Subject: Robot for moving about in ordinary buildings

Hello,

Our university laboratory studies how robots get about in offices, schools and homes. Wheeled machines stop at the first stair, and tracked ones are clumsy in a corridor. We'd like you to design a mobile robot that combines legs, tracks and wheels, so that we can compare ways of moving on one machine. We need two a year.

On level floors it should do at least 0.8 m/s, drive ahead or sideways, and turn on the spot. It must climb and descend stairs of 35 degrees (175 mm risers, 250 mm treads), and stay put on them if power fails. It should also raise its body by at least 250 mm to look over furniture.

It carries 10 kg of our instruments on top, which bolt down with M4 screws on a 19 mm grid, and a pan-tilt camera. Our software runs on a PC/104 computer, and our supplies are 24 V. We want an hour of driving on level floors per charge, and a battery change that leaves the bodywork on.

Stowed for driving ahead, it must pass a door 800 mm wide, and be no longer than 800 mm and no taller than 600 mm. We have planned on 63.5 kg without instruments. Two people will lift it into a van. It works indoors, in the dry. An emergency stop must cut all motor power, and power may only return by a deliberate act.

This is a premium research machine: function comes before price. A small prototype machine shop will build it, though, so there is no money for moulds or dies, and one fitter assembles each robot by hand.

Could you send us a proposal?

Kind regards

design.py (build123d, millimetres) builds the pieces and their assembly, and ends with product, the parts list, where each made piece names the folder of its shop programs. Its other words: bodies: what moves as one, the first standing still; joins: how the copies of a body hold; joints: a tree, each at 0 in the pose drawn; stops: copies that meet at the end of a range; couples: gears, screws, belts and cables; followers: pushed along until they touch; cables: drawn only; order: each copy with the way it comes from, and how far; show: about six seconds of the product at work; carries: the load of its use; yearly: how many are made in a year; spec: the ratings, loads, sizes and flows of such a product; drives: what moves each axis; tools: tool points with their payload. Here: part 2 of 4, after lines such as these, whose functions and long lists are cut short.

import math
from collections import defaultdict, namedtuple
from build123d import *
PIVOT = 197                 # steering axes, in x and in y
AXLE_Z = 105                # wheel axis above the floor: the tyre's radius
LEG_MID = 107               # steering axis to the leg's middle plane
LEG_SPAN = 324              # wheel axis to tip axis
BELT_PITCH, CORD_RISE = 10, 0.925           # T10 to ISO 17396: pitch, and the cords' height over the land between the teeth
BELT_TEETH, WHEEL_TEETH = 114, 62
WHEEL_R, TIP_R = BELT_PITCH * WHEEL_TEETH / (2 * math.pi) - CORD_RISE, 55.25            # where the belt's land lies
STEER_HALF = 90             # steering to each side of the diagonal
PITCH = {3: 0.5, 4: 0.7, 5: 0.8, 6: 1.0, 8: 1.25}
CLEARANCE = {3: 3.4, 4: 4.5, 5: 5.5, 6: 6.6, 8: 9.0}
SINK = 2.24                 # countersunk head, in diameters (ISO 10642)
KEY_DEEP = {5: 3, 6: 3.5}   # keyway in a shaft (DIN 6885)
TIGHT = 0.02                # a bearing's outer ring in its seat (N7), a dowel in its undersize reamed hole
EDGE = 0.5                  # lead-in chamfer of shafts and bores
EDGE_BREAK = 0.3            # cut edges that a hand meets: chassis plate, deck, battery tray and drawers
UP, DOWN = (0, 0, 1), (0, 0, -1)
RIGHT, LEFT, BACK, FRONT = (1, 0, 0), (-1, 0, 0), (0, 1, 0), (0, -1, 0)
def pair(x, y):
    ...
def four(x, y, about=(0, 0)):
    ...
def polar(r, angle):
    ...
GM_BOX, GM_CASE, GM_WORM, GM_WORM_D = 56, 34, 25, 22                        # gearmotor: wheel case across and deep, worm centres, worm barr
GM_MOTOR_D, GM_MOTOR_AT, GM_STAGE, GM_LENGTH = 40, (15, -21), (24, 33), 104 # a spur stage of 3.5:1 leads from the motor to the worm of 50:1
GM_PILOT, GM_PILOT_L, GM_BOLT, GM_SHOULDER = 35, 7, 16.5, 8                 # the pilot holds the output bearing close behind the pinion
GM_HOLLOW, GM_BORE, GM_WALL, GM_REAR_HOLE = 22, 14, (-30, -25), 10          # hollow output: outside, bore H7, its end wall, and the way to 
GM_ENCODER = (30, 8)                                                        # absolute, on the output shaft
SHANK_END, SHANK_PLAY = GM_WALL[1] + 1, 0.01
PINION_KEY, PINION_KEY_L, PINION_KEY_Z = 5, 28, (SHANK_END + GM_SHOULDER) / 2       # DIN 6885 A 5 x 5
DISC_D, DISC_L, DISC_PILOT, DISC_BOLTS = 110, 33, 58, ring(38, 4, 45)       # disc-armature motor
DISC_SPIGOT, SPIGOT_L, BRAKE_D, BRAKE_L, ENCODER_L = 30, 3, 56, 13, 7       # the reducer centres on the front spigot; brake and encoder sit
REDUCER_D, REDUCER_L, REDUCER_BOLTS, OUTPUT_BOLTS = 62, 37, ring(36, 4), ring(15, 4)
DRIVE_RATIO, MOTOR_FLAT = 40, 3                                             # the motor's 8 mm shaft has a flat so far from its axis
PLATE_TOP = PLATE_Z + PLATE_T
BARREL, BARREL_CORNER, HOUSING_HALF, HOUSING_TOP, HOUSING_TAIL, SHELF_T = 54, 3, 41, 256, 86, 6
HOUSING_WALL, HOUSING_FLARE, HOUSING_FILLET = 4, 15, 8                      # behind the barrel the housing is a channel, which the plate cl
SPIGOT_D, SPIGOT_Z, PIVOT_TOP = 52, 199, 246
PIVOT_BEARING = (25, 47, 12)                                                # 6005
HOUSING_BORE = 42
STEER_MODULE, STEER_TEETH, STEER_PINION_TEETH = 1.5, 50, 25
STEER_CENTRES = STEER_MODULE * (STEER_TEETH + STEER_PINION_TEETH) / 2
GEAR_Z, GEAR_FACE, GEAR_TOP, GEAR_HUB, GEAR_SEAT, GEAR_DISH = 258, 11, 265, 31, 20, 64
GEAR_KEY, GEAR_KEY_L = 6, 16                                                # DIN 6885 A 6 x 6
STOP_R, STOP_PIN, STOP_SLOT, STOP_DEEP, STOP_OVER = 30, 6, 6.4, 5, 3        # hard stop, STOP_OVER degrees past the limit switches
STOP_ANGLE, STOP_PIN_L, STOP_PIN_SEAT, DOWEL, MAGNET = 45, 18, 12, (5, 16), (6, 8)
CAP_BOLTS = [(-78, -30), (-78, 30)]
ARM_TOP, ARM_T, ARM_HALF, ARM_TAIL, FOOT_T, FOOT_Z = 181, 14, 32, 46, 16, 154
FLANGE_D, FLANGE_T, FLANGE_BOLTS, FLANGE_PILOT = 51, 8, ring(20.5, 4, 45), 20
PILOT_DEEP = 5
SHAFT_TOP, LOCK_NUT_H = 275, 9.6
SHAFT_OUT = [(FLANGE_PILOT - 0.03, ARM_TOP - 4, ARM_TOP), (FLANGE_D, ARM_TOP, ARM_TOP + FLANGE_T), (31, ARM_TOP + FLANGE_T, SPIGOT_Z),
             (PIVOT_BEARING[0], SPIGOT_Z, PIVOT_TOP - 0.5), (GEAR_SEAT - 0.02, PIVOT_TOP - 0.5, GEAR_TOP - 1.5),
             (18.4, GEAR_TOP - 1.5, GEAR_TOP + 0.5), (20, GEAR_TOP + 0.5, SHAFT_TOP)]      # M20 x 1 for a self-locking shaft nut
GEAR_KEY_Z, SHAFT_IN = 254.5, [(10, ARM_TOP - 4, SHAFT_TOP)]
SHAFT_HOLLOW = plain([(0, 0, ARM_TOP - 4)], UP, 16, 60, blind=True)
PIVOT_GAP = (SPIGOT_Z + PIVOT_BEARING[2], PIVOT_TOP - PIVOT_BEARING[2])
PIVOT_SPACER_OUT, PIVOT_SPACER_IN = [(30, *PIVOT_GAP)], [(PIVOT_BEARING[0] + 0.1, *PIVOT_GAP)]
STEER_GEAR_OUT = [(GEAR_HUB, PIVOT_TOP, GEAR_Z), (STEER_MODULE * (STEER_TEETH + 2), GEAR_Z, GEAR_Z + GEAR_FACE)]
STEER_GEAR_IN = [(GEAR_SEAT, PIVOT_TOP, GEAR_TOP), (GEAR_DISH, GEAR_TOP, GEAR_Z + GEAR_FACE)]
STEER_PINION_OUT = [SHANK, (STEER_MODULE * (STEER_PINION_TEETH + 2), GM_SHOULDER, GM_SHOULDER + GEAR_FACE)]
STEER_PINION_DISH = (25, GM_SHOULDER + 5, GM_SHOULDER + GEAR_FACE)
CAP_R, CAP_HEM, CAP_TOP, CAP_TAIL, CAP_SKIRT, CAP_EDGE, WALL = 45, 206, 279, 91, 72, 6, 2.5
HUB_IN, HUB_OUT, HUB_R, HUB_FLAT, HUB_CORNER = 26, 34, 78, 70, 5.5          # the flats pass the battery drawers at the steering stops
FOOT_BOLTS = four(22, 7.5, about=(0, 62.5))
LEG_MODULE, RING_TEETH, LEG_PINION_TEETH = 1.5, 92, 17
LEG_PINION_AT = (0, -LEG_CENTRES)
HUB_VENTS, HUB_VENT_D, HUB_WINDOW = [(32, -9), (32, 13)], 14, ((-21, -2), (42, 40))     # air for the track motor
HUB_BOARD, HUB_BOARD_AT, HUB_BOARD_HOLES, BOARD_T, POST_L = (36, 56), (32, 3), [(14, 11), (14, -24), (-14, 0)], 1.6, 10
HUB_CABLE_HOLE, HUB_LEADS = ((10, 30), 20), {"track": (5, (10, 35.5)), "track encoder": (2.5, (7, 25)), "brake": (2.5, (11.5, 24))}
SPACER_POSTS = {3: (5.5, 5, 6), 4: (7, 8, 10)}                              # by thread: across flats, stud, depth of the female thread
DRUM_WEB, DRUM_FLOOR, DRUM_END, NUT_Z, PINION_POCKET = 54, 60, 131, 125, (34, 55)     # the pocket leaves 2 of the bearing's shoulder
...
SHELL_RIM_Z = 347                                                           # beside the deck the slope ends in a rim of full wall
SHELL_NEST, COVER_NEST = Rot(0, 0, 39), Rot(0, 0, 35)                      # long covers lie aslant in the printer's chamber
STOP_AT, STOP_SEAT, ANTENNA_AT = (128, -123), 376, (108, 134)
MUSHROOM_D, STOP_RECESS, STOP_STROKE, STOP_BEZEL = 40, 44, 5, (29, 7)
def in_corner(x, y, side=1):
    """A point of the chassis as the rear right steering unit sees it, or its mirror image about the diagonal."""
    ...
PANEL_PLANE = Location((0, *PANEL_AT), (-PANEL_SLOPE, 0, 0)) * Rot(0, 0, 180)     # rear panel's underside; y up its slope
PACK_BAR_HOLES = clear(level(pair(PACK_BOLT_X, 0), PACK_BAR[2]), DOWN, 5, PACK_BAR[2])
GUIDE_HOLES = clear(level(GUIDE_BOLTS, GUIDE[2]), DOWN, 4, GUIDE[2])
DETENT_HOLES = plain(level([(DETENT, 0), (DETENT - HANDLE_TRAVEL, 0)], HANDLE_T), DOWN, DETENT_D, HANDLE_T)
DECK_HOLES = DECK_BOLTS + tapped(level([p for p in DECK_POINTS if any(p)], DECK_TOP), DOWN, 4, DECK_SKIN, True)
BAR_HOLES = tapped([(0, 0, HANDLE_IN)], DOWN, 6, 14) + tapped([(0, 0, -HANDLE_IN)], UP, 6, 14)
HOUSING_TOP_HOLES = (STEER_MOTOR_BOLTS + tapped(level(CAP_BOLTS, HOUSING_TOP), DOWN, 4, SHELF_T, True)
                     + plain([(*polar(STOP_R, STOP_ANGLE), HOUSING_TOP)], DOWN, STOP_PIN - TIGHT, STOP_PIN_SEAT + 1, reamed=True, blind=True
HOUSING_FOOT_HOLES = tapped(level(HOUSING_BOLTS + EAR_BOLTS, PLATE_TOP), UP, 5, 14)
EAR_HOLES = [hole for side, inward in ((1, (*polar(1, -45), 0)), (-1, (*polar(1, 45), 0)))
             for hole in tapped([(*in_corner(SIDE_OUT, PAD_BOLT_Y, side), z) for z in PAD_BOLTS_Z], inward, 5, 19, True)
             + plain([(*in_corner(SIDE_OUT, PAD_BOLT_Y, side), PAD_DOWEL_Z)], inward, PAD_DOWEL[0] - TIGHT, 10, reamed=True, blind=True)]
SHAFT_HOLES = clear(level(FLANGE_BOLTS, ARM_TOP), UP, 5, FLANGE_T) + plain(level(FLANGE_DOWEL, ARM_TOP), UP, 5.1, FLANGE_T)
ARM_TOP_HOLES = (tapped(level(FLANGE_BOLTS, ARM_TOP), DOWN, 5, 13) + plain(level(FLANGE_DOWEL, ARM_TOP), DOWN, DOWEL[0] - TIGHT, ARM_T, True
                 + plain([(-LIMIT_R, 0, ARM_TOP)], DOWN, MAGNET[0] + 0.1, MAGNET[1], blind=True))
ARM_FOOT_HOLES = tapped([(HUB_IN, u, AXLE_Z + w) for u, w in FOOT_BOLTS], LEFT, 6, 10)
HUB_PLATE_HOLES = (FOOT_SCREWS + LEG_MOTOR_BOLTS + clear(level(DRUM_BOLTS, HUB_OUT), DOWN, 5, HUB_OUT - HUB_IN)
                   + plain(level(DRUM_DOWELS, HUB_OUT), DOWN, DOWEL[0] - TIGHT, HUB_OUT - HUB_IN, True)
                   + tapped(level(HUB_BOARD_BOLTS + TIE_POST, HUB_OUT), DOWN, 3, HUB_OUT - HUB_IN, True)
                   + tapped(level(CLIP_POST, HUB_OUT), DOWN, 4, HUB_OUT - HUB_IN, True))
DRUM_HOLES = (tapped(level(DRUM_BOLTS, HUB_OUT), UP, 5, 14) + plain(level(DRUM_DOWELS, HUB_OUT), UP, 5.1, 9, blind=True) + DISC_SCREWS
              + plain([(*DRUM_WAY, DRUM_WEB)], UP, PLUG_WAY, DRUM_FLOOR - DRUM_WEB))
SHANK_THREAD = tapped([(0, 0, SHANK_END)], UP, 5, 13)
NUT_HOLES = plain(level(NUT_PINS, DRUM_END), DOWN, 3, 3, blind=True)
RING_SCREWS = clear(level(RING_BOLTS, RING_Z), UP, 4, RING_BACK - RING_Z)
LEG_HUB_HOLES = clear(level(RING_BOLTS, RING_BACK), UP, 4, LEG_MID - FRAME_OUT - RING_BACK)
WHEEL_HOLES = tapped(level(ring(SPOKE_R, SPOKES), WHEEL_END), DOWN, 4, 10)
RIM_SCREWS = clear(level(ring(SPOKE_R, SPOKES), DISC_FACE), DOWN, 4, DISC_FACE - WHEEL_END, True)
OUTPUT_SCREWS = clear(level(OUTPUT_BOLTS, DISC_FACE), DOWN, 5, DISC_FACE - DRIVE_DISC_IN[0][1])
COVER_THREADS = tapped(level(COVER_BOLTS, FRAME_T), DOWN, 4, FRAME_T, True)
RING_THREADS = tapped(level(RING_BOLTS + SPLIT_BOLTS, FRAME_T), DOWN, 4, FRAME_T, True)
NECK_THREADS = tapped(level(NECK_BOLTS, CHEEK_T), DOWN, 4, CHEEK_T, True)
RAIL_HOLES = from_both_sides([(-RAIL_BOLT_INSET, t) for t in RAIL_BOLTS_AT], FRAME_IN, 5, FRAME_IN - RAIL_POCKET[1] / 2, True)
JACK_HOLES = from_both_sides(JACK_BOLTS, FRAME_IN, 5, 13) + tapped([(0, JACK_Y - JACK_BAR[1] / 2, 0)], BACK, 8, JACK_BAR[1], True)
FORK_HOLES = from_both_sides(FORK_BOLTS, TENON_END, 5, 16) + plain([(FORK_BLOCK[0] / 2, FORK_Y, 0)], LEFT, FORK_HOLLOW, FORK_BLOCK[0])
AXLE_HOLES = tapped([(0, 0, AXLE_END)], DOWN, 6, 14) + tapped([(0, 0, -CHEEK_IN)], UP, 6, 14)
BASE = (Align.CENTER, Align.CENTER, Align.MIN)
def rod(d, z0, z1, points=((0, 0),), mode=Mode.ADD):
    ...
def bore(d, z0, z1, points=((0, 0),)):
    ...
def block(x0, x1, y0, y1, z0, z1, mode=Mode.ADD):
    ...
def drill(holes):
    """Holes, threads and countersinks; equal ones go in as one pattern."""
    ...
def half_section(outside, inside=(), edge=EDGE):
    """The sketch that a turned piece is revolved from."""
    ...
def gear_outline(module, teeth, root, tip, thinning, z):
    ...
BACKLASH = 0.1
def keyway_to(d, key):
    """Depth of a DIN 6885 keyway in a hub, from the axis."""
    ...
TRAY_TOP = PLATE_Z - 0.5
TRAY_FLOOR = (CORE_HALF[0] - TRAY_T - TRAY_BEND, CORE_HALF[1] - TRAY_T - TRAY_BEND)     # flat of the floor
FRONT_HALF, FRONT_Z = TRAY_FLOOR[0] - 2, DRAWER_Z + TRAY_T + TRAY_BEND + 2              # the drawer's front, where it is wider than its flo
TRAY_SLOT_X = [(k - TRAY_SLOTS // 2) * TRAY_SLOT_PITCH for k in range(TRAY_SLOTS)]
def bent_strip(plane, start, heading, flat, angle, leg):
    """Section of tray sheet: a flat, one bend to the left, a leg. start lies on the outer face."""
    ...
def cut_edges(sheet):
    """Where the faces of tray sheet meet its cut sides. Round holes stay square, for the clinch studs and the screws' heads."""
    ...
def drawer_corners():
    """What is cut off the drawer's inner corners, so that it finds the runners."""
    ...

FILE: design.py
def make_battery_drawer():
    """Carries one pack and slides on the tray's floor, under the runners' lips; its slotted front is the end wall."""
    with BuildPart() as part:
        extrude(bent_strip(Plane.YZ, (DRAWER_BACK, DRAWER_Z), 0, TRAY_FLOOR[1] - DRAWER_BACK, 90, TRAY_TOP - DRAWER_Z - TRAY_T - TRAY_BEND), amount=DRAWER_HALF, both=True)
        block(-FRONT_HALF, FRONT_HALF, CORE_HALF[1] - TRAY_T, CORE_HALF[1], FRONT_Z, TRAY_TOP)
        with BuildSketch(Plane.XZ):
            with Locations(*[(x, TRAY_SLOT_Z) for x in TRAY_SLOT_X]):
                SlotOverall(*TRAY_SLOT)
            with Locations((0, HAND_SLOT_Z)):
                SlotOverall(*HAND_SLOT)
            with Locations(*[p for z in FRONT_BOLTS_Z for p in pair(FRONT_BOLT_X, z)]):
                Circle(TRAY_BOLT_HOLE / 2)
        extrude(amount=CORE_HALF[1], dir=BACK, mode=Mode.SUBTRACT)
        with BuildSketch(Plane.XY.offset(DRAWER_Z)):
            for corner in drawer_corners():
                Polygon(*corner, align=None)
            with Locations((0, PACK_Y)):
                RectangleRounded(*DRAWER_WINDOW)
        extrude(amount=TRAY_T, dir=UP, mode=Mode.SUBTRACT)
        bore(STANDOFF_HOLE, DRAWER_Z, DRAWER_Z + TRAY_T, pair(PACK_BOLT_X, PACK_Y))
        chamfer(cut_edges(part), EDGE_BREAK)
    return part.part


def make_pack_bar():
    """Clamps the pack to its drawer."""
    with BuildPart() as part:
        Box(*PACK_BAR, align=BASE)
        drill(PACK_BAR_HOLES)
    return part.part


def make_deck():
    with BuildPart() as part:
        block(-DECK_HALF[0], DECK_HALF[0], -DECK_HALF[1], DECK_HALF[1], DECK_Z, DECK_TOP)
        with BuildSketch(Plane.XY.offset(DECK_Z)):
            RectangleRounded(*[2 * (half - rim) for half, rim in zip(DECK_HALF, DECK_RIM)], DECK_POCKET_R)
        extrude(amount=DECK_TOP - DECK_Z - DECK_SKIN, mode=Mode.SUBTRACT)
        bore(DECK_WAY, DECK_Z, DECK_TOP)
        drill(DECK_HOLES)
    return part.part


def panel_blank(rounds):
    with BuildSketch() as sketch:
        RectangleRounded(*PANEL, 2)
        for d, points in [(CLEARANCE[3], PANEL_BOLTS), *rounds]:
            with Locations(*points):
                Circle(d / 2, mode=Mode.SUBTRACT)
    return sketch.sketch


def d_shape(size, corner, z):
    """The D of a D-sub: flanks of 10 degrees, so wide over its rounded corners."""
    with BuildSketch(Plane.XY.offset(z)) as sketch:
        Trapezoid(size[0] - 2 * corner * (1 - 1 / math.tan(math.radians(40))), size[1], 80)
        fillet(sketch.vertices(), corner)
    return sketch.sketch


def make_control_panel():
    with BuildPart() as part:
        extrude(panel_blank([(22.3, [KEY_AT]), (6.3, [TOGGLE_AT, *LAMPS]), (8.3, [BUTTON_AT]), (16.3, [ROCKER_AT]), (24, [SOCKET_AT]),
                             (CLEARANCE[3], SOCKET_BOLTS)]), amount=PANEL_T)
    return part.part


def make_port_panel():
    with BuildPart() as part:
        with BuildSketch():
            add(panel_blank([(6.3, JACKS), (16.3, USB_AT)]))
            with Locations(SERIAL_AT):
                add(d_shape(SERIAL, 2.1, 0), mode=Mode.SUBTRACT)
                SlotCenterToCenter(SERIAL_PITCH, LOCK_HOLE, mode=Mode.SUBTRACT)
        extrude(amount=PANEL_T)
    return part.part


def make_handle_arm():
    """x runs from the grip into the body; the inner slot takes the stop screw, two holes the plunger's ball."""
    with BuildPart() as part:
        with BuildSketch():
            SlotCenterPoint((HANDLE_L / 2, 0), (0, 0), HANDLE_W)
            Circle(HANDLE_EYE / 2)
            Circle(CLEARANCE[6] / 2, mode=Mode.SUBTRACT)
            for start, end, width in (HANDLE_WINDOW, (HANDLE_STOP - HANDLE_TRAVEL + 0.1, HANDLE_STOP - 0.1, HANDLE_SLOT)):
                SlotCenterPoint(((start + end) / 2, 0), (start, 0), width, mode=Mode.SUBTRACT)
        extrude(amount=HANDLE_T)
        drill(DETENT_HOLES)
    return part.part


CHANNEL = (HANDLE_W + 2 * GUIDE_PLAY, SIDE_IN - HANDLE_IN + GUIDE_PLAY)


def make_handle_guide():
    """Lies on the side plate at z = 0. Gripped off centre, the arms bear on its floor and never on the plate."""
    with BuildPart() as part:
        Box(*GUIDE, align=BASE)
        Box(GUIDE[0], *CHANNEL, align=BASE, mode=Mode.SUBTRACT)
        drill(GUIDE_HOLES)
    return part.part


BAR_OUT = [(BAR_D, -HANDLE_IN, HANDLE_IN)]


def make_handle_bar():
    with BuildPart() as part:
        revolve(half_section(BAR_OUT), Axis.Z)
        drill(BAR_HOLES)
    return part.part


def board(size, holes):
    with BuildPart() as part:
        with BuildSketch():
            Rectangle(*size)
            with Locations(*holes):
                Circle(1.6, mode=Mode.SUBTRACT)
        extrude(amount=BOARD_T)
    return part.part


def make_leg_board():
    return board(LEG_BOARD, LEG_BOARD_HOLES)


def make_power_board():
    return board(POWER_BOARD, POWER_HOLES)


def make_hub_board():
    return board(HUB_BOARD, HUB_BOARD_HOLES)


# ================================================================ bodywork
def fair(points):
    """A spline with the same knots in every section of a loft."""
    return Edge.make_spline([Vector(p) for p in points], parameters=list(range(len(points))))


def shell_section(y, widest, crown, wall):
    """A full dome from the crest down to the waist, tucked in below it."""
    wide, high = widest - wall - SHELL_CREST[0], crown - wall - SHELL_WAIST
    dome = [(SHELL_CREST[0] + wide * s ** (2 / SHELL_FULL), SHELL_WAIST + high * c ** (2 / SHELL_FULL)) for c, s in (polar(1, a) for a in (8, 22, 38, 54, 69, 82))]
    skirt = [(widest - wall - SHELL_TUCK * f * f, SHELL_WAIST - f * (SHELL_WAIST - SHELL_HEM[0])) for f in (0, 0.35, 0.75, 1.15)]
    with BuildSketch(Plane.XZ.offset(-y)) as sketch:
        with BuildLine():
            add(fair([(90, crown - wall), (SHELL_CREST[0] - 4, crown - wall), *dome, *skirt]))
            Polyline(skirt[-1], (90, skirt[-1][1]), (90, crown - wall))
        make_face()
    return sketch.sketch


def facet_section(x, back):
    side = [(y - back, z) for y, z in SHELL_END]
    with BuildSketch(Plane.YZ.offset(x)) as sketch:
        with BuildLine():
            for way in (1, -1):
                add(fair([(way * y, z) for y, z in side]))
            for y, z in (side[0], side[-1]):
                Line((-y, z), (y, z))
        make_face()
    return sketch.sketch


def shell_body(wall):
    """The side shell's outer form, or with a wall the room inside it."""
    rows = [(-y, *rest) for y, *rest in SHELL_ROWS[:0:-1]] + SHELL_ROWS
    rise = Vector(SHELL_CREST) - Vector(SHELL_IN, SHELL_LIP)
    lip = Vector(SHELL_IN, SHELL_LIP) + Vector(rise.Y, -rise.X).normalized() * wall
    with BuildPart() as part:
        loft([shell_section(*row, wall) for row in rows])
        loft([facet_section(x, back + 1.15 * wall) for x, back in SHELL_SWEEP], mode=Mode.INTERSECT)
        with BuildSketch(Plane.XZ):                                 # the slope down to the deck
            Polygon(lip - rise, lip + rise * 2, (60, 420), (60, 326), align=None)
        extrude(amount=250, both=True, mode=Mode.SUBTRACT)
    return part.part


def stadium(r, tail, z):
    """Round about a steering axis and straight inward from it."""
    with BuildSketch(Plane.XY.offset(z)) as sketch:
        Circle(r)
        Rectangle(tail, 2 * r, align=(Align.MAX, Align.CENTER))
    return sketch.sketch


def side_shell(fittings):
    pockets = [(SHELL_BOLT_X, y) for y in (-CROSS_Y, CROSS_Y)]
    with BuildPart() as room:
        add(shell_body(SHELL_WALL))
        bore(SHELL_NOTCH + 2 * SHELL_WALL, DECK_Z, 400, pockets)
        for y0, y1 in ((-250, -DECK_HALF[1]), (DECK_HALF[1], 250)):     # a cheek comes down beside each panel
            block(60, SHELL_IN + SHELL_WALL, y0, y1, SHELL_CHEEK_Z, 400, Mode.SUBTRACT)
        block(60, SHELL_IN + SHELL_WALL, -DECK_HALF[1], DECK_HALF[1], SHELL_RIM_Z, 400, Mode.SUBTRACT)
        for x, y in SHELL_LUGS:
            block(x - 7, 240, y - 7, y + 7, PLATE_TOP, PLATE_TOP + 12, Mode.SUBTRACT)
        if fittings:
            bore(STOP_RECESS + 2 * SHELL_WALL, STOP_SEAT - 14, 400, [STOP_AT])
            bore(SHELL_POCKET_D + 6, SHELL_POCKET_Z - 8, 400, [ANTENNA_AT])
    with BuildPart() as part:
        add(shell_body(0))
        add(room.part, mode=Mode.SUBTRACT)
        block(60, SHELL_IN, -250, 250, 150, 420, Mode.SUBTRACT)
        with BuildSketch(Plane.YZ):                                 # the hem rises toward both ends
            hem = [(250, 150), (250, SHELL_HEM[1]), (175, SHELL_HEM[1]), (130, SHELL_HEM[0])]
            Polygon(*hem, *[(-y, z) for y, z in hem[::-1]], align=None)
        extrude(amount=250, mode=Mode.SUBTRACT)
        for side in (1, -1):                                        # the corner caps come through
            opening = Location((PIVOT, side * PIVOT, 0), (0, 0, side * 45)) * stadium(CAP_R + 1, CAP_TAIL + 1, 190)
            extrude(opening, amount=CAP_TOP + 1 - 190, dir=UP, mode=Mode.SUBTRACT)
        bore(SHELL_NOTCH, SHELL_POCKET_Z, 400, pockets)             # screw notches, open toward the deck
        for x, y in pockets:
            block(60, x, y - SHELL_NOTCH / 2, y + SHELL_NOTCH / 2, SHELL_POCKET_Z, 400, Mode.SUBTRACT)
        bore(CLEARANCE[4], DECK_Z, SHELL_POCKET_Z, pockets)
        bore(5, PLATE_TOP, PLATE_TOP + 9, SHELL_LUGS)
        if fittings:
            bore(STOP_RECESS, STOP_SEAT, 400, [STOP_AT])            # the mushroom has its whole stroke free
            bore(36, STOP_SEAT - 25, STOP_SEAT - 5, [STOP_AT])
            bore(13, SHELL_POCKET_Z - 16, SHELL_POCKET_Z - 6, [ANTENNA_AT])
            bore(22.5, STOP_SEAT - 6, STOP_SEAT, [STOP_AT])
            bore(SHELL_POCKET_D, SHELL_POCKET_Z - 3, 400, [ANTENNA_AT])
            bore(6.5, SHELL_POCKET_Z - 7, SHELL_POCKET_Z, [ANTENNA_AT])
    return part.part


def nested(piece, turn):
    with BuildPart() as part:
        with Locations(turn):
            add(piece)
    return part.part


def make_right_shell():
    return nested(side_shell(True), SHELL_NEST)


def make_left_shell():
    return nested(side_shell(False), SHELL_NEST)


def under_panel(y):
    return y, PANEL_AT[1] - (y - PANEL_AT[0]) * math.tan(math.radians(PANEL_SLOPE))


END_SCREW_Z = SIDE_SHOULDER + 4


def make_end_cover():
    """Carries the panel; the grip comes to rest over its ledge."""
    brow, (ledge_y, ledge_z), start = 206, END_LEDGE, DECK_HALF[1] + 1
    inner = END_HALF - WALL
    with BuildPart() as part:
        with BuildSketch(Plane.YZ) as side:
            Polygon((start, SIDE_SHOULDER), (END_BACK, SIDE_SHOULDER), (END_BACK, PLATE_TOP), (END_FOOT, PLATE_TOP), END_LEDGE, (brow, ledge_z + 1),
                    under_panel(brow), under_panel(start), align=None)
            fillet(side.vertices().sort_by(Axis.X)[-1], 4)
        extrude(amount=END_HALF, both=True)
        with BuildSketch(Plane.YZ):
            Polygon((start, PLATE_TOP + 3), (END_FOOT - WALL, PLATE_TOP + 3), (ledge_y - 3, ledge_z - 3), (brow - WALL, ledge_z - 2), (brow - WALL, 345), (start, 345), align=None)
        extrude(amount=inner - 11, both=True, mode=Mode.SUBTRACT)
        with BuildSketch(Plane.YZ):
            Polygon((start, PLATE_TOP + 3), (END_FOOT - WALL, PLATE_TOP + 3), (ledge_y - 3, ledge_z - 3), (brow - WALL, ledge_z - 2), (brow - WALL, SIDE_SHOULDER - 2), (start, SIDE_SHOULDER - 2), align=None)
        extrude(amount=inner, both=True, mode=Mode.SUBTRACT)
        block(-60, 60, END_FLOOR_BOLTS[0][1] - 6, END_BACK, PLATE_TOP, PLATE_TOP + 3)
        bore(CLEARANCE[4], PLATE_TOP, PLATE_TOP + 3, END_FLOOR_BOLTS)
        for x in (-HANDLE_IN - HANDLE_T / 2, HANDLE_IN + HANDLE_T / 2):
            with Locations(Location((x, *GRIP_AT), (HANDLE_SLOPE, 0, 0))):
                Box(ARM_OPENING[0], 2 * HANDLE_L, ARM_OPENING[1], mode=Mode.SUBTRACT)
        bore(CLEARANCE[4], SIDE_SHOULDER, END_SCREW_Z, pair(SIDE_X, SIDE_TOP_BOLT))
        for x, y in pair(SIDE_X + 1.5, SIDE_TOP_BOLT):
            block(x - 6, x + 6, y - 4.5, y + 4.5, END_SCREW_Z, 345, Mode.SUBTRACT)
        with Locations(*[PANEL_PLANE * Pos(x, y, -6) for x, y in PANEL_BOLTS]):
            Cylinder(2, 7, align=BASE, mode=Mode.SUBTRACT)
    return part.part


CAP_SCREW_Z = HOUSING_TOP + 3


def make_corner_cap():
    with BuildPart() as part:
        extrude(stadium(CAP_R, CAP_TAIL, CAP_HEM), amount=CAP_TOP - CAP_HEM)
        fillet(part.edges().group_by(Axis.Z)[-1].filter_by(lambda e: e.center().X > 1 - CAP_TAIL), CAP_EDGE)
        extrude(stadium(CAP_R - WALL, CAP_TAIL, CAP_HEM), amount=CAP_TOP - CAP_HEM - 3, mode=Mode.SUBTRACT)
        block(-CAP_TAIL, WALL - CAP_TAIL, 1 - CAP_R, CAP_R - 1, HOUSING_TOP, CAP_TOP - CAP_EDGE / 2 + 0.5)       # guards the pinion
        block(-CAP_TAIL, -CAP_SKIRT, -CAP_R, CAP_R, CAP_HEM, HOUSING_TOP + 0.5, Mode.SUBTRACT)                   # passes the housing's ears
        rod(13, HOUSING_TOP, CAP_TOP - 1, CAP_BOLTS)
        bore(POCKET_D, CAP_SCREW_Z, CAP_TOP, CAP_BOLTS)
        bore(CLEARANCE[4], HOUSING_TOP, CAP_SCREW_Z, CAP_BOLTS)
    return part.part


def leg_outline(radius, inset, end, z, scoop=0, blend=0):
    """A disc round the wheel and a taper beside the belt."""
    with BuildSketch(Plane.XY.offset(z)) as sketch:
        Polygon(strand(inset, 0), strand(inset, STRAND), strand(inset, STRAND, -1), strand(inset, 0, -1), align=None)
        with Locations((0, end)):
            Rectangle(200, 200, align=(Align.CENTER, Align.MIN), mode=Mode.SUBTRACT)
        if scoop:
            with Locations((0, COVER_SCOOP[0])):
                Circle(scoop, mode=Mode.SUBTRACT)
        Circle(radius)
        if blend:
            fillet(sketch.vertices().filter_by(lambda v: 1 < v.Y < radius), blend)
    return sketch.sketch


def leg_cover(skirt, raised, bolts):
    with BuildPart() as part:
        extrude(leg_outline(COVER_R, COVER_INSET, LEG_SPAN, skirt, blend=COVER_BLEND), amount=COVER_FACE - skirt, dir=UP)
        fillet(part.edges().group_by(Axis.Z)[-1].filter_by(lambda e: e.center().Y < LEG_SPAN - 1), COVER_EDGE)
        if raised:
            rod(2 * COVER_R + 1, skirt, RING_FACE_S)
            fillet(part.edges().group_by(Axis.Z)[-1], COVER_EDGE - 1)
        bore(2 * COVER_SCOOP[1], skirt, COVER_FACE, [(0, COVER_SCOOP[0])])
        block(-COVER_R, COVER_R, COVER_END, LEG_SPAN, skirt, COVER_FACE, Mode.SUBTRACT)
        extrude(leg_outline(COVER_R - WALL, COVER_INSET + WALL, LEG_SPAN, skirt, blend=COVER_BLEND + WALL), amount=NECK_TOP + 1 - skirt, dir=UP, mode=Mode.SUBTRACT)
        hollow = leg_outline(COVER_R - WALL - 1, COVER_INSET + WALL + 1, COVER_END - 3, skirt, COVER_SCOOP[1] + WALL, COVER_BLEND + WALL + 1)
        extrude(hollow, amount=COVER_FACE - WALL - skirt, dir=UP, mode=Mode.SUBTRACT)
        rod(POCKET_D + 4, FRAME_OUT, COVER_FACE - 2, bolts)
        bore(POCKET_D, FRAME_OUT + BOSS_FLOOR, RING_FACE_S, bolts)
        bore(CLEARANCE[4], FRAME_OUT, COVER_FACE, bolts)
        if raised:
            bore(2 * RING_OPEN, skirt, RING_FACE_S)
        else:
            block(-COVER_R, COVER_R, -SEAM[0] / 2, SEAM[0] / 2, COVER_FACE - SEAM[1], COVER_FACE, Mode.SUBTRACT)
    return part.part


def make_outer_cover():
    return nested(leg_cover(OUTER_SKIRT, False, COVER_BOLTS), COVER_NEST)


def inner_half(y0, y1):
    """The inboard side is split at the wheel's axis, so that it comes off with the leg on the robot."""
    with BuildPart() as part:
        add(leg_cover(INNER_SKIRT, True, COVER_BOLTS + SPLIT_BOLTS))
        block(-2 * COVER_R, 2 * COVER_R, y0, y1, 0, 2 * RING_FACE_S, Mode.INTERSECT)
    return part.part

def make_inner_cover():
    return inner_half(SEAM[0] / 2, LEG_SPAN)


def make_heel_cover():
    return inner_half(-LEG_SPAN, -SEAM[0] / 2)


NECK_SCREW_Z = FRAME_IN + 3.5


def make_tip_cap():
    """Rides on the fork; its neck slides under the leg cover."""
    with BuildPart() as part:
        rod(2 * TIP_CAP_R, OUTER_SKIRT, TIP_CAP_FACE, [(0, LEG_SPAN)])
        fillet(part.edges().group_by(Axis.Z)[-1], CAP_EDGE)
        block(-NECK_HALF, NECK_HALF, NECK_Y, LEG_SPAN, OUTER_SKIRT, NECK_TOP)
        bore(2 * (TIP_CAP_R - 3), OUTER_SKIRT, TIP_CAP_FACE - 3, [(0, LEG_SPAN)])
        block(WALL - NECK_HALF, NECK_HALF - WALL, NECK_Y, LEG_SPAN, OUTER_SKIRT, NECK_TOP - WALL, Mode.SUBTRACT)
        rod(POCKET_D + 5, FRAME_IN, NECK_TOP - 1, NECK_BOLTS)
        bore(POCKET_D, NECK_SCREW_Z, NECK_TOP, NECK_BOLTS)
        bore(CLEARANCE[4], FRAME_IN, NECK_TOP, NECK_BOLTS)
        block(-TIP_CAP_R, TIP_CAP_R, LEG_SPAN - SEAM[0] / 2, LEG_SPAN + SEAM[0] / 2, TIP_CAP_FACE - SEAM[1], TIP_CAP_FACE, Mode.SUBTRACT)
    return part.part


# ================================================================ steering unit
PIVOT_SEAT, PIVOT_EDGE = PIVOT_BEARING[1] - TIGHT, 0.4
HOUSING_IN = [(PIVOT_SEAT, SPIGOT_Z, PIVOT_GAP[0]), (HOUSING_BORE, *PIVOT_GAP), (PIVOT_SEAT, PIVOT_GAP[1], PIVOT_TOP), (PIVOT_BEARING[1] + 1, PIVOT_TOP, HOUSING_TOP)]


PADS = [[in_corner(SIDE_OUT, y, side) for y in (SIDE_END, PAD_FROM)] for side in (1, -1)]


def housing_outline():
    """The barrel flares into two walls; each ends in an ear with a pad, of which one lies on a side plate."""
    half, inner, ((x0, y0), (x1, y1)) = BARREL / 2, HOUSING_HALF - HOUSING_WALL, PADS[0]
    hollows = [(-HOUSING_FLARE, half), (x0 + y0 - HOUSING_HALF, HOUSING_HALF), (-HOUSING_TAIL, inner)]
    side = [(half, half), hollows[0], (half - HOUSING_HALF - HOUSING_FLARE, HOUSING_HALF), hollows[1], *PADS[0], (x1 + y1 - inner, inner), hollows[2]]
    with BuildSketch(Plane.XY.offset(PLATE_TOP)) as sketch:
        Polygon(*side, *[(x, -y) for x, y in side[::-1]], align=None)
        for corners, radius in ((hollows, HOUSING_FILLET + 0.5), (side[:3:2], BARREL_CORNER)):
            fillet(sketch.vertices().filter_by(lambda v: any(math.dist((v.X, abs(v.Y)), p) < 0.01 for p in corners)), radius)
    return sketch.sketch


def housing_channel():
    with BuildSketch(Plane.XY.offset(PLATE_TOP)) as sketch:
        with Locations((-BARREL / 2, 0)):
            RectangleRounded(HOUSING_TAIL, 2 * (HOUSING_HALF - HOUSING_WALL), HOUSING_FILLET + 0.5, align=(Align.MAX, Align.CENTER))
    return sketch.sketch


def make_steering_housing():
    """Two bearing seats, and a channel from whose back the gearmotor hangs."""
    with BuildPart() as part:
        extrude(housing_outline(), amount=HOUSING_TOP - PLATE_TOP, dir=UP)
        extrude(housing_channel(), amount=HOUSING_TOP - SHELF_T - PLATE_TOP, dir=UP, mode=Mode.SUBTRACT)
        for near, far in PADS:                                      # the side plate comes down over this edge
            with BuildSketch(Plane((*near, HOUSING_TOP), x_dir=UP, z_dir=Vector(far) - Vector(near))):
                RegularPolygon(PAD_EDGE, 4)
            extrude(amount=math.dist(near, far), mode=Mode.SUBTRACT)
        rod(SPIGOT_D, SPIGOT_Z, PLATE_TOP)
        for step in HOUSING_IN:
            bore(*step)
        chamfer(part.edges().filter_by(GeomType.CIRCLE).filter_by(lambda e: abs(2 * e.radius - PIVOT_SEAT) < 0.01 and not SPIGOT_Z + 1 < e.center().Z < PIVOT_TOP - 1), PIVOT_EDGE)
        bore(GM_PILOT, HOUSING_TOP - SHELF_T, HOUSING_TOP, [(-STEER_CENTRES, 0)])
        drill(HOUSING_TOP_HOLES + HOUSING_FOOT_HOLES + EAR_HOLES)
    return part.part


def key_seat(d, key, length, z):
    """The floor of a DIN 6885 A keyway in a shaft along z, on its +x side."""
    floor = d / 2 - KEY_DEEP[key]
    with BuildSketch(Plane.YZ.offset(floor)) as sketch:
        with Locations((0, z)):
            SlotOverall(length, key, rotation=90)
    return sketch.sketch


def make_steering_shaft():
    with BuildPart() as part:
        revolve(half_section(SHAFT_OUT), Axis.Z)
        bore(*SHAFT_IN[0])
        extrude(key_seat(GEAR_SEAT, GEAR_KEY, GEAR_KEY_L, GEAR_KEY_Z), amount=GEAR_KEY, mode=Mode.SUBTRACT)
        drill(SHAFT_HOLES + SHAFT_HOLLOW)
    return part.part


def spur_gear(outside, inside, module, teeth, key):
    """The widest step is toothed, the rest is its hub."""
    d, z0, z1 = max(outside)
    with BuildPart() as part:
        extrude(gear_outline(module, teeth, d / 2 - 2.25 * module, d / 2, BACKLASH, z0), amount=z1 - z0, dir=UP)
        rod(min(outside)[0], *inside[0][1:])
        revolve(half_section(outside, inside), Axis.Z, mode=Mode.INTERSECT)
        block(0, keyway_to(inside[0][0], key), -key / 2, key / 2, *inside[0][1:], Mode.SUBTRACT)
    return part.part


def stop_slot():
    return arc_slots(STOP_R, STOP_SLOT, 2 * (STEER_HALF + STOP_OVER), [STOP_ANGLE], GEAR_Z)


def make_steering_gear():
    with BuildPart() as part:
        add(spur_gear(STEER_GEAR_OUT, STEER_GEAR_IN, STEER_MODULE, STEER_TEETH, GEAR_KEY))
        extrude(stop_slot(), amount=STOP_DEEP, dir=UP, mode=Mode.SUBTRACT)
    return part.part


def pinion_shaft(steps, module, teeth):
    """The last step is toothed, the first goes into a gearmotor."""
    d, z0, z1 = steps[-1]
    with BuildPart() as part:
        extrude(gear_outline(module, teeth, d / 2 - 2.25 * module, d / 2, BACKLASH, z0), amount=z1 - z0, dir=UP)
        rod(d + 1, SHANK_END, z0)
        revolve(half_section(steps), Axis.Z, mode=Mode.INTERSECT)
        extrude(key_seat(GM_BORE, PINION_KEY, PINION_KEY_L, PINION_KEY_Z), amount=PINION_KEY, mode=Mode.SUBTRACT)
        drill(SHANK_THREAD)
    return part.part


def make_steering_pinion():
    with BuildPart() as part:
        add(pinion_shaft(STEER_PINION_OUT, STEER_MODULE, STEER_PINION_TEETH))
        bore(*STEER_PINION_DISH)
    return part.part


def arm_outline():
    with BuildSketch(Plane.XY.offset(ARM_TOP - ARM_T)) as sketch:
        Polygon((HUB_IN, -ARM_HALF), (HUB_IN, ARM_HALF), (-14, ARM_HALF), (-ARM_TAIL, 10), (-ARM_TAIL, -10), (-14, -ARM_HALF), align=None)
        fillet(sketch.vertices().filter_by_position(Axis.X, -ARM_TAIL, 0), 10)
    return sketch.sketch


def make_steering_arm():
    """Joins the shaft to the hub plate; its tail carries the magnet for the limit switches."""
    with BuildPart() as part:
        extrude(arm_outline(), amount=ARM_T, dir=UP)
        block(HUB_IN - FOOT_T, HUB_IN, -ARM_HALF, ARM_HALF, FOOT_Z, ARM_TOP)
        bore(FLANGE_PILOT, ARM_TOP - PILOT_DEEP, ARM_TOP)
        drill(ARM_TOP_HOLES + ARM_FOOT_HOLES)
    return part.part


# ================================================================ hub
def hub_outline():
    with BuildSketch(Plane.XY.offset(HUB_IN)) as sketch:
        Circle(HUB_R)
        Rectangle(2 * HUB_FLAT, 2 * HUB_R + 2, mode=Mode.INTERSECT)
        with Locations((0, FOOT_BOLTS[-1][1])):
            RectangleRounded(2 * ARM_HALF, 20, 3)
        with Locations(LEG_PINION_AT):
            Circle(GM_BOX / 2 + 0.5)
        fillet(sketch.vertices().filter_by(lambda v: abs(math.hypot(v.X, v.Y) - HUB_R) < 0.01 and abs(v.X) > GM_BOLT + 3), HUB_CORNER)
        with Locations(HUB_WINDOW[0]):
            RectangleRounded(*HUB_WINDOW[1], 10, mode=Mode.SUBTRACT)
    return sketch.sketch


def make_hub_plate():
    with BuildPart() as part:
        extrude(hub_outline(), amount=HUB_OUT - HUB_IN)
        bore(HUB_CABLE_HOLE[1], HUB_IN, HUB_OUT, HUB_CABLE_HOLE[:1])
        bore(HUB_VENT_D, HUB_IN, HUB_OUT, HUB_VENTS)
        bore(GM_PILOT, HUB_IN, HUB_OUT, [LEG_PINION_AT])
        drill(HUB_PLATE_HOLES)
    return part.part


def turned(outside, inside=(), holes=()):
    with BuildPart() as part:
        revolve(half_section(outside, inside), Axis.Z)
        drill(holes)
    return part.part


def make_hub_drum():
    """The fixed axle of leg and wheel; the drive motor lies inside it."""
    with BuildPart() as part:
        revolve(half_section(DRUM_OUT, DRUM_IN), Axis.Z)
        bore(PINION_POCKET[0], HUB_OUT, PINION_POCKET[1], [LEG_PINION_AT])
        drill(DRUM_HOLES)
    return part.part


def make_pivot_spacer():
    return turned(PIVOT_SPACER_OUT, PIVOT_SPACER_IN)


def make_leg_spacer():
    return turned(*LEG_SPACER)


def make_drum_spacer():
    return turned(*DRUM_SPACER)


def make_wheel_spacer():
    return turned(*WHEEL_SPACER)


def make_drum_nut():
    return turned(NUT_OUT, NUT_IN, NUT_HOLES)


def make_leg_hub():
    """Its flange is scalloped like the ring gear that is screwed to it."""
    with BuildPart() as part:
        revolve(half_section(LEG_HUB_OUT, LEG_HUB_IN), Axis.Z)
        bore(RING_SCALLOP_D, *LEG_HUB_OUT[1][1:], RING_SCALLOPS)
        drill(LEG_HUB_HOLES)
    return part.part


def make_ring_gear():
    with BuildPart() as part:
        revolve(half_section(RING_OUT, RING_IN), Axis.Z)
        extrude(gear_outline(LEG_MODULE, RING_TEETH, RING_TIP_D / 2 - 0.2, RING_ROOT_D / 2, -BACKLASH, RING_Z), amount=RING_FACE - RING_Z, dir=UP, mode=Mode.SUBTRACT)
        bore(RING_SCALLOP_D, RING_Z, RING_BACK, RING_SCALLOPS)
        drill(RING_SCREWS)
    return part.part


def make_leg_pinion():
    return pinion_shaft(LEG_PINION_OUT, LEG_MODULE, LEG_PINION_TEETH)


def arc_slots(radius, width, span, angles, z):
    with BuildSketch(Plane.XY.offset(z)) as sketch:
        for angle in angles:
            with BuildLine(mode=Mode.PRIVATE) as path:
                CenterArc((0, 0), radius, angle - span / 2, span)
            SlotArc(path.edges()[0], width)
    return sketch.sketch


def kidneys():
    return arc_slots(SPOKE_R, KIDNEY_W, KIDNEY_ARC, [360 * (k + 0.5) / SPOKES for k in range(SPOKES)], WHEEL_WEB)


def make_wheel():
    """A T10 pulley with a gap on the x axis, and the tyre's seat beside its teeth."""
    root, teeth_z = WHEEL_MODULE * (WHEEL_TEETH / 2 + WHEEL_SHIFT - 1.25), WHEEL_OUT[1][1]
    thinning = WHEEL_THINNING - 2 * WHEEL_SHIFT * WHEEL_MODULE * math.tan(math.radians(20))
    with BuildPart() as part:
        extrude(Rot(0, 0, 180 / WHEEL_TEETH) * gear_outline(WHEEL_MODULE, WHEEL_TEETH, root, WHEEL_R + 0.5, thinning, teeth_z), amount=WHEEL_END - teeth_z, dir=UP)
        rod(TYRE_SEAT, WHEEL_Z, teeth_z)
        revolve(half_section(WHEEL_OUT, WHEEL_IN), Axis.Z, mode=Mode.INTERSECT)
        extrude(kidneys(), amount=WHEEL_END - WHEEL_WEB, dir=UP, mode=Mode.SUBTRACT)
        drill(WHEEL_HOLES)
    return part.part


def make_tyre():
    with BuildPart() as part:
        rod(2 * AXLE_Z, 0, TYRE_T)
        bore(TYRE_SEAT, 0, TYRE_T)
    return part.part


def make_tyre_flange():
    with BuildPart() as part:
        rod(TYRE_FLANGE, 0, TYRE_Z - WHEEL_Z)
        bore(TYRE_SEAT + 0.2, 0, TYRE_Z - WHEEL_Z)
    return part.part


def make_drive_disc():
    with BuildPart() as part:
        revolve(half_section(DRIVE_DISC_OUT, DRIVE_DISC_IN), Axis.Z)
        bore(DISC_WINDOW_D, *DRIVE_DISC_IN[0][1:], DISC_WINDOWS)
        bore(DISC_SCALLOP_D, WHEEL_END, DISC_FACE, DISC_SCALLOPS)
        drill(RIM_SCREWS + OUTPUT_SCREWS)
    return part.part


def make_drive_shim():
    with BuildPart() as part:
        rod(SHIM_D, 0, SHIM_T)
        bore(DRIVE_DISC_IN[0][0] + 0.5, 0, SHIM_T)
        bore(CLEARANCE[5], 0, SHIM_T, OUTPUT_BOLTS)
    return part.part


# ================================================================ leg frame
def tenon_outline(play=0, travel=(0, 0), z=0):
    """The mortise in a fork cheek; less its play, the fork block's tenon; with travel, the slot that this slides in."""
    with BuildSketch(Plane.XY.offset(z)) as sketch:
        with Locations((0, FORK_Y + sum(travel) / 2)):
            SlotOverall(TENON[1] + travel[1] - travel[0] - play, TENON[0] - play, rotation=90)
    return sketch.sketch


def fork_slot():
    return tenon_outline(travel=FORK_TRAVEL)


def frame_outline(opening):
    with BuildSketch() as sketch:
        add(leg_outline(FRAME_R, FRAME_INSET, FRAME_END, 0))
        Circle(opening / 2, mode=Mode.SUBTRACT)
        with Locations(*RAIL_BOLTS, *JACK_BOLTS):
            Circle(CLEARANCE[5] / 2, mode=Mode.SUBTRACT)
        add(fork_slot(), mode=Mode.SUBTRACT)
        with Locations((0, 126)):                                   # a spanner reaches the jack screw here
            RectangleRounded(58, 56, 12, mode=Mode.SUBTRACT)
        with Locations(*FRAME_WINDOWS):
            RectangleRounded(*FRAME_WINDOW, 10, mode=Mode.SUBTRACT)
    return sketch.sketch


def make_inner_plate():
    with BuildPart() as part:
        extrude(frame_outline(LEG_HUB_D + 0.2), amount=FRAME_T, dir=UP)
        drill(COVER_THREADS + RING_THREADS)
    return part.part


def make_outer_plate():
    """Six spokes lead from the frame to the seat of the outer bearing."""
    with BuildSketch() as windows:
        Circle(OUTER_WINDOWS[1])
        Circle(OUTER_WINDOWS[0], mode=Mode.SUBTRACT)
        with PolarLocations(OUTER_WINDOWS[1] / 2 + 5, OUTER_SPOKES):
            Rectangle(OUTER_WINDOWS[1], OUTER_SPOKE_W, mode=Mode.SUBTRACT)
        fillet(windows.vertices(), 6)
    with BuildPart() as part:
        extrude(frame_outline(OUTER_SEAT), amount=FRAME_T, dir=UP)
        chamfer(part.edges().group_by(Axis.Z)[-1].filter_by(GeomType.CIRCLE).filter_by(lambda e: abs(2 * e.radius - OUTER_SEAT) < 0.01), EDGE)
        extrude(windows.sketch, amount=FRAME_T, dir=UP, mode=Mode.SUBTRACT)
        drill(COVER_THREADS)
    return part.part


def rail_pocket():
    with BuildSketch(Plane.YZ.offset(-RAIL_BACK)) as sketch:
        with Locations(((RAIL_FROM + RAIL_TO) / 2, 0)):
            RectangleRounded(*RAIL_POCKET, 8)
    return sketch.sketch


RAIL_OVERHANG = (RAIL_BACK - RAIL_FACE) / 2 * math.tan(math.radians(RAIL_MITRE))
RAIL_NOSE = RAIL_OVERHANG - RAIL_RAMP_DEEP * math.tan(math.radians(RAIL_MITRE))     # where the ramp meets the mitre


def make_slide_rail():
    """Guides the belt, and backs it when the leg lies on it. y along the belt's run, x = 0 at the belt's land."""
    end = [(-RAIL_FACE, RAIL_NOSE - RAIL_RAMP_DEEP / math.tan(math.radians(RAIL_RAMP))), (-RAIL_FACE - RAIL_RAMP_DEEP, RAIL_NOSE), (-RAIL_BACK, -RAIL_OVERHANG)]
    with BuildPart() as part:
        with BuildSketch():
            Polygon(*[(x, RAIL_TO + y) for x, y in end], *[(x, RAIL_FROM - y) for x, y in end[::-1]], align=None)
        extrude(amount=FRAME_IN, both=True)
        for z0, z1 in ((RAIL_HALF, FRAME_IN), (-FRAME_IN, -RAIL_HALF)):     # room for the covers' skirts and the tip caps
            block(-FRAME_INSET, 0, 0, STRAND, z0, z1, Mode.SUBTRACT)
            with BuildSketch(Plane.YZ):
                with Locations((RAIL_WAIST + 50, math.copysign(RAIL_HALF + 10, z0))):
                    RectangleRounded(100, 20, 6)
            extrude(amount=-RAIL_BACK, mode=Mode.SUBTRACT)
        block(-GROOVE_DEEP, 0, 0, STRAND, -GROOVE_W / 2, GROOVE_W / 2, Mode.SUBTRACT)
        extrude(rail_pocket(), amount=RAIL_POCKET_DEEP, dir=RIGHT, mode=Mode.SUBTRACT)
        drill(RAIL_HOLES)
    return part.part


def make_jack_bar():
    with BuildPart() as part:
        with Locations((0, JACK_Y)):
            Box(*JACK_BAR, 2 * FRAME_IN)
        drill(JACK_HOLES)
    return part.part


def make_fork_block():
    with BuildPart() as part:
        with Locations((0, FORK_Y)):
            Box(*FORK_BLOCK, 2 * CHEEK_IN)
        extrude(tenon_outline(TENON_PLAY), amount=TENON_END, both=True)
        for end in (0, -1):
            chamfer(part.edges().group_by(Axis.Z)[end], EDGE)
        drill(FORK_HOLES)
    return part.part


def make_fork_cheek():
    root, shoulder = FORK_Y - FORK_BLOCK[1] / 2, NECK_BOLTS[0][1]
    with BuildPart() as part:
        with BuildSketch() as outline:
            side = [(FORK_BLOCK[0] / 2 + 6, root), (CHEEK_HALF, shoulder - 10), (CHEEK_HALF, shoulder + 10), (13, LEG_SPAN + 13)]
            Polygon(*side, *[(-x, y) for x, y in side[::-1]], align=None)
            fillet(outline.vertices(), 6)
            add(tenon_outline(), mode=Mode.SUBTRACT)
            with Locations((0, CHEEK_WINDOW[0])):
                SlotOverall(*CHEEK_WINDOW[1:], rotation=90, mode=Mode.SUBTRACT)
            with Locations((0, LEG_SPAN)):
                Circle(CLEARANCE[6] / 2, mode=Mode.SUBTRACT)
        extrude(amount=CHEEK_T)
        drill(NECK_THREADS)
    return part.part


def make_fork_clamp():
    with BuildPart() as part:
        with BuildSketch():
            with Locations((0, FORK_Y)):
                RectangleRounded(*FORK_CLAMP[:2], 5)
            with Locations(*FORK_BOLTS):
                Circle(CLEARANCE[5] / 2, mode=Mode.SUBTRACT)
        extrude(amount=FORK_CLAMP[2])
    return part.part


def tip_kidneys():
    return arc_slots(*TIP_KIDNEY, [360 * k / TIP_SPOKES for k in range(TIP_SPOKES)], -TIP_WEB)


def make_tip_wheel():
    with BuildPart() as part:
        revolve(half_section(TIP_OUT, TIP_IN), Axis.Z)
        extrude(tip_kidneys(), amount=2 * TIP_WEB, dir=UP, mode=Mode.SUBTRACT)
    return part.part


def make_tip_axle():
    return turned(AXLE_OUT, holes=AXLE_HOLES)


def make_tip_sleeve():
    return turned(SLEEVE_OUT, SLEEVE_IN)


def make_tip_spacer():
    return turned(TIP_SPACER_OUT, TIP_SPACER_IN)


# ================================================================ bought parts
def revolved(points):
    with BuildSketch(Plane.XZ) as sketch:
        Polygon(*points, align=None)
    return sketch.sketch


def hexagon(across, z0, z1, mode=Mode.ADD):
    with BuildSketch(Plane.XY.offset(z0), mode=Mode.PRIVATE) as sketch:
        RegularPolygon(across / 2, 6, major_radius=False)
    extrude(sketch.sketch, amount=z1 - z0, mode=mode)


def make_screw(kind, d, length):
    """ISO 4762 cap, ISO 7380 button and ISO 10642 countersunk screws."""
    r, tip = d / 2, 0.6 * PITCH[d]
    if kind == "Cap":
        rim, top, key = {3: 2.75, 4: 3.5, 5: 4.25}[d], d, {3: 2.5, 4: 3, 5: 4}[d]
        head = [(r, 0), (rim, 0), (rim, 0.9 * top), (0.9 * rim, top)]
    elif kind == "Button":
        rim, top, key = {3: 2.85, 4: 3.8, 5: 4.75, 6: 5.25}[d], 0.55 * d, {3: 2, 4: 2.5, 5: 3, 6: 4}[d]
        head = [(r, 0), (rim, 0), (rim, 0.15 * top), (0.9 * rim, 0.4 * top), (0.45 * d, top)]
    else:
        rim, top, key = SINK * r, 0, {4: 2.5, 5: 3, 6: 4}[d]
        head = [(r, r - rim), (rim, 0)]
    with BuildPart() as part:
        revolve(revolved([(0, -length), (r - tip, -length), (r, tip - length), *head, (0, top)]), Axis.Z)
        hexagon(key, top - 0.4 * d, top, Mode.SUBTRACT)
    return part.part


def make_tube(inner, outer, z0, z1):
    with BuildPart() as part:
        rod(outer, z0, z1)
        if inner:
            bore(inner, z0, z1)
    return part.part


def make_nut(d, across, height):
    with BuildPart() as part:
        hexagon(across, 0, height)
        bore(d, 0, height)
    return part.part


def make_jack_screw():
    with BuildPart() as part:
        hexagon(13, 0, 5.3)
        rod(8, -40, 0)
    return part.part


BALL_PRESSED = BALL_STROKE - (SIDE_IN - HANDLE_IN - HANDLE_T) - BALL_D / 2 + math.sqrt(BALL_D ** 2 - DETENT_D ** 2) / 2      # when it lies in a hole of the arm


def make_plunger():
    """Its nose is z = 0; a spring inside pushes the ball toward -z."""
    with BuildPart() as part:
        rod(PLUNGER[0], 0, PLUNGER[1])
        bore(BALL_D + 0.1, 0, BALL_D + 0.1)
        hexagon(4, PLUNGER[1] - 3, PLUNGER[1], Mode.SUBTRACT)
    return part.part


def make_plunger_ball():
    with BuildPart() as part:
        with Locations((0, 0, BALL_D / 2 - BALL_STROKE + BALL_PRESSED)):
            Sphere(BALL_D / 2)
    return part.part


def make_dowel(d, length):
    return turned([(d, 0, length)])


def make_key(size, length):
    with BuildPart() as part:
        with BuildSketch(Plane.YZ):
            SlotOverall(length, size, rotation=90)
        extrude(amount=size)
    return part.part


def make_circlip():
    groove, outside, thick = CIRCLIP
    with BuildPart() as part:
        rod(outside, 0, thick)
        bore(groove, 0, thick)
        block(0, outside, -2, 2, 0, thick, Mode.SUBTRACT)
    return part.part


def make_lock_nut():
    with BuildPart() as part:
        revolve(half_section([(27, 0, 1), (32, 1, 7), (28, 7, LOCK_NUT_H)], [(20, 0, LOCK_NUT_H)], 0), Axis.Z)
        with PolarLocations(16, 4):
            Box(4, 4, 16, mode=Mode.SUBTRACT)
    return part.part


def turned_sharp(outside, inside=()):
    with BuildPart() as part:
        revolve(half_section(outside, inside, 0), Axis.Z)
    return part.part


def make_ring(bearing, outer):
    """One ring of a sealed ball bearing; balls and seals go with the outer."""
    d, big, wide = bearing
    split = d + (big - d) * 0.32
    return make_tube(split + 0.6, big, 0, wide) if outer else make_tube(d, split, 0, wide)


def make_spacer_post(length, size=3):
    across, stud, depth = SPACER_POSTS[size]
    with BuildPart() as part:
        hexagon(across, 0, length)
        rod(size, -stud, 0)
        bore(size, length - depth, length)
    return part.part


def make_clip(size):
    """Its foot lies on z = 0, with the screw at the origin; the leads run along y."""
    with BuildPart() as part:
        with BuildSketch(Plane.XZ):
            Rectangle(CLIP_REACH, CLIP_FOOT, align=Align.MIN)
            with Locations((CLIP_REACH, CLIP_D / 2)):
                Circle(CLIP_D / 2)
                Circle(CLIP_BORE / 2, mode=Mode.SUBTRACT)
        extrude(amount=CLIP_W / 2, both=True)
        rod(CLIP_W, 0, CLIP_FOOT)
        bore(CLEARANCE[size], 0, CLIP_FOOT)
    return part.part

def make_cable_tie():
    """Round the tie post, at the origin, and the lead beside it."""
    with BuildPart() as part:
        with BuildSketch():
            SlotCenterPoint((0, -3), (0, 0), 8.4)
            with Locations((5.7, -3)):
                Rectangle(4, 4)
            SlotCenterPoint((0, -3), (0, 0), 6.35, mode=Mode.SUBTRACT)
        extrude(amount=2.5)
    return part.part


def make_gearmotor():
    """Its mounting face is z = 0; worm and motor run along +x."""
    with BuildPart() as part:
        rod(GM_BOX, -GM_CASE, 0)
        chamfer(part.edges().group_by(Axis.Z)[0], 4)
        rod(GM_PILOT - 0.04, 0, GM_PILOT_L)
        with Locations(Plane.YZ):
            rod(GM_WORM_D, -20, GM_STAGE[1], [(GM_WORM, -GM_CASE / 2)])
            rod(GM_MOTOR_D, GM_STAGE[0], GM_LENGTH, [GM_MOTOR_AT])
        bore(GM_HOLLOW + 0.1, GM_WALL[0] - 0.1, GM_PILOT_L)
        bore(GM_REAR_HOLE, -GM_CASE, GM_WALL[0])
        bore(4, -10, 0, four(GM_BOLT, GM_BOLT))
    return part.part


def make_joint_encoder():
    return make_tube(GM_REAR_HOLE, GM_ENCODER[0], -GM_CASE - GM_ENCODER[1], -GM_CASE)


def make_gearmotor_shaft():
    with BuildPart() as part:
        revolve(half_section([(GM_HOLLOW, GM_WALL[0], GM_SHOULDER)], [(CLEARANCE[5], *GM_WALL), (GM_BORE, GM_WALL[1], GM_SHOULDER)]), Axis.Z)
        block(0, keyway_to(GM_BORE, PINION_KEY), -PINION_KEY / 2, PINION_KEY / 2, GM_WALL[1], GM_SHOULDER, Mode.SUBTRACT)
    return part.part


def make_disc_motor():
    """Case with a ring of neodymium magnets; the armature runs in the gap in front of them."""
    with BuildPart() as part:
        revolve(half_section([(DISC_PILOT - 0.05, -SPIGOT_L, 0), (DISC_D, 0, DISC_L), (DISC_SPIGOT - 0.02, DISC_L, DISC_L + SPIGOT_L)], [(8.1, -SPIGOT_L, DISC_L + SPIGOT_L)]), Axis.Z)
        bore(100, 15, 18)
        bore(34, 6, DISC_L - 6)
        bore(5, 0, 8, DISC_BOLTS)
        bore(4, DISC_L - 9, DISC_L, REDUCER_BOLTS)
    return part.part


BRAKE_Z = -SPIGOT_L - BRAKE_L


def make_disc_armature():
    with BuildPart() as part:
        revolve(half_section([(8, BRAKE_Z - 5, 6.1), (24, 6.1, 15.5), (97, 15.5, 17.5), (24, 17.5, DISC_L - 6.1), (8, DISC_L - 6.1, DISC_L + 14)], edge=0), Axis.Z)
        block(MOTOR_FLAT, 4, -4, 4, DISC_L + SPIGOT_L + 1, DISC_L + 14, Mode.SUBTRACT)
    return part.part


def make_track_brake():
    """Springs clamp the motor's shaft whenever its coil has no current."""
    return turned_sharp([(BRAKE_D, BRAKE_Z, -SPIGOT_L)], [(8.4, BRAKE_Z, -SPIGOT_L)])


def make_drive_encoder():
    d, lead = HUB_LEADS["brake"]
    with BuildPart() as part:
        rod(BRAKE_D, BRAKE_Z - ENCODER_L, BRAKE_Z)
        bore(8.4, BRAKE_Z - ENCODER_L + 1, BRAKE_Z)
        bore(d + 2, BRAKE_Z - ENCODER_L, BRAKE_Z, [lead])
    return part.part


def make_reducer():
    """The carrier has no bearing of its own: it floats in the case and runs true with the wheel."""
    with BuildPart() as part:
        revolve(half_section([(82, 0, 5), (REDUCER_D, 5, REDUCER_L)], [(DISC_SPIGOT, 0, SPIGOT_L + 0.5), (17, SPIGOT_L + 0.5, 15), (52.4, 15, 30), (42.3, 30, REDUCER_L)], 0), Axis.Z)
        bore(CLEARANCE[4], 0, 5, REDUCER_BOLTS)
    return part.part


def make_reducer_input():
    """Its bore slips over the flat of the motor's shaft."""
    with BuildPart() as part:
        revolve(half_section([(16, SPIGOT_L + 1, 14.5)], [(8.02, SPIGOT_L + 1, 14.5)], 0), Axis.Z)
        block(MOTOR_FLAT + 0.01, 5, -4, 4, SPIGOT_L + 1, 14.5)
    return part.part


OUTPUT_Z = WHEEL_END - 2 - SHIM_T - DRUM_FLOOR - DISC_L


def make_reducer_output():
    with BuildPart() as part:
        revolve(half_section([(52, 15.1, 29.9), (42, 29.9, OUTPUT_Z), (15.96, OUTPUT_Z, OUTPUT_Z + 4)], edge=0), Axis.Z)
        bore(5, OUTPUT_Z - 11, OUTPUT_Z, OUTPUT_BOLTS)
    return part.part


def belt_band(offset, z):
    with BuildSketch(Plane.XY.offset(z)) as sketch:
        with BuildLine():
            wheel, tip = strand(-offset, 0), strand(-offset, STRAND)
            Line(wheel, tip)
            ThreePointArc(tip, (0, LEG_SPAN + TIP_R + offset), (-tip[0], tip[1]))
            Line((-tip[0], tip[1]), (-wheel[0], wheel[1]))
            ThreePointArc((-wheel[0], wheel[1]), (0, -WHEEL_R - offset), wheel)
        make_face()
    return sketch.sketch


def belt_teeth(z):
    """Evenly spaced along the cords, from one at the heel."""
    cords, (land, crest) = belt_band(CORD_RISE, z).wire(), BELT_TOOTH
    heel, spots = cords.param_at_point((0, -WHEEL_R - CORD_RISE, z)), []
    for k in range(BELT_TEETH):
        along = (heel + k / BELT_TEETH) % 1
        spots.append(Location(Plane(cords.position_at(along), x_dir=cords.tangent_at(along), z_dir=UP)))
    with BuildSketch(Plane.XY.offset(z)) as sketch:
        with Locations(*[Pos(0, 0, -z) * spot for spot in spots]):
            side = [(land / 2, 0), (land / 2, CORD_RISE), (crest / 2, CORD_RISE + TOOTH_H)]
            Polygon(*side, *[(-x, y) for x, y in side[::-1]], align=None)
    return sketch.sketch


def make_belt():
    """An endless toothed belt with a guide rib, under a cover with a diamond tread."""
    half, path, rib_z = BELT_W / 2, belt_band(BELT_T, 0).wire(), LEG_MID - BELT_MID - RIB_W / 2
    with BuildPart() as diamond:
        with BuildSketch(Plane.XY.offset(-TREAD_DEEP)):
            Polygon((DIAMOND[0] / 2, 0), (0, DIAMOND[1] / 2), (-DIAMOND[0] / 2, 0), (0, -DIAMOND[1] / 2), align=None)
        extrude(amount=TREAD_DEEP + 0.5)
    spots = []
    for k in range(2 * TREAD_ROWS):
        point, way = path.position_at(k / 2 / TREAD_ROWS), path.tangent_at(k / 2 / TREAD_ROWS)
        for z in (-half, 0, half) if k % 2 else (-half / 2, half / 2):
            spots.append(Location(Plane(point + Vector(0, 0, z), x_dir=way, z_dir=way.cross(Vector(UP)))))
    with BuildPart() as part:
        extrude(belt_band(BELT_T, -half), amount=BELT_W, dir=UP)
        extrude(belt_band(0, -half), amount=BELT_W, dir=UP, mode=Mode.SUBTRACT)
        extrude(belt_teeth(-half), amount=BELT_W, dir=UP)
        extrude(belt_band(0, rib_z) - belt_band(-RIB_H, rib_z), amount=RIB_W, dir=UP)
        with Locations(*spots):
            add(diamond.part, mode=Mode.SUBTRACT)
    return part.part
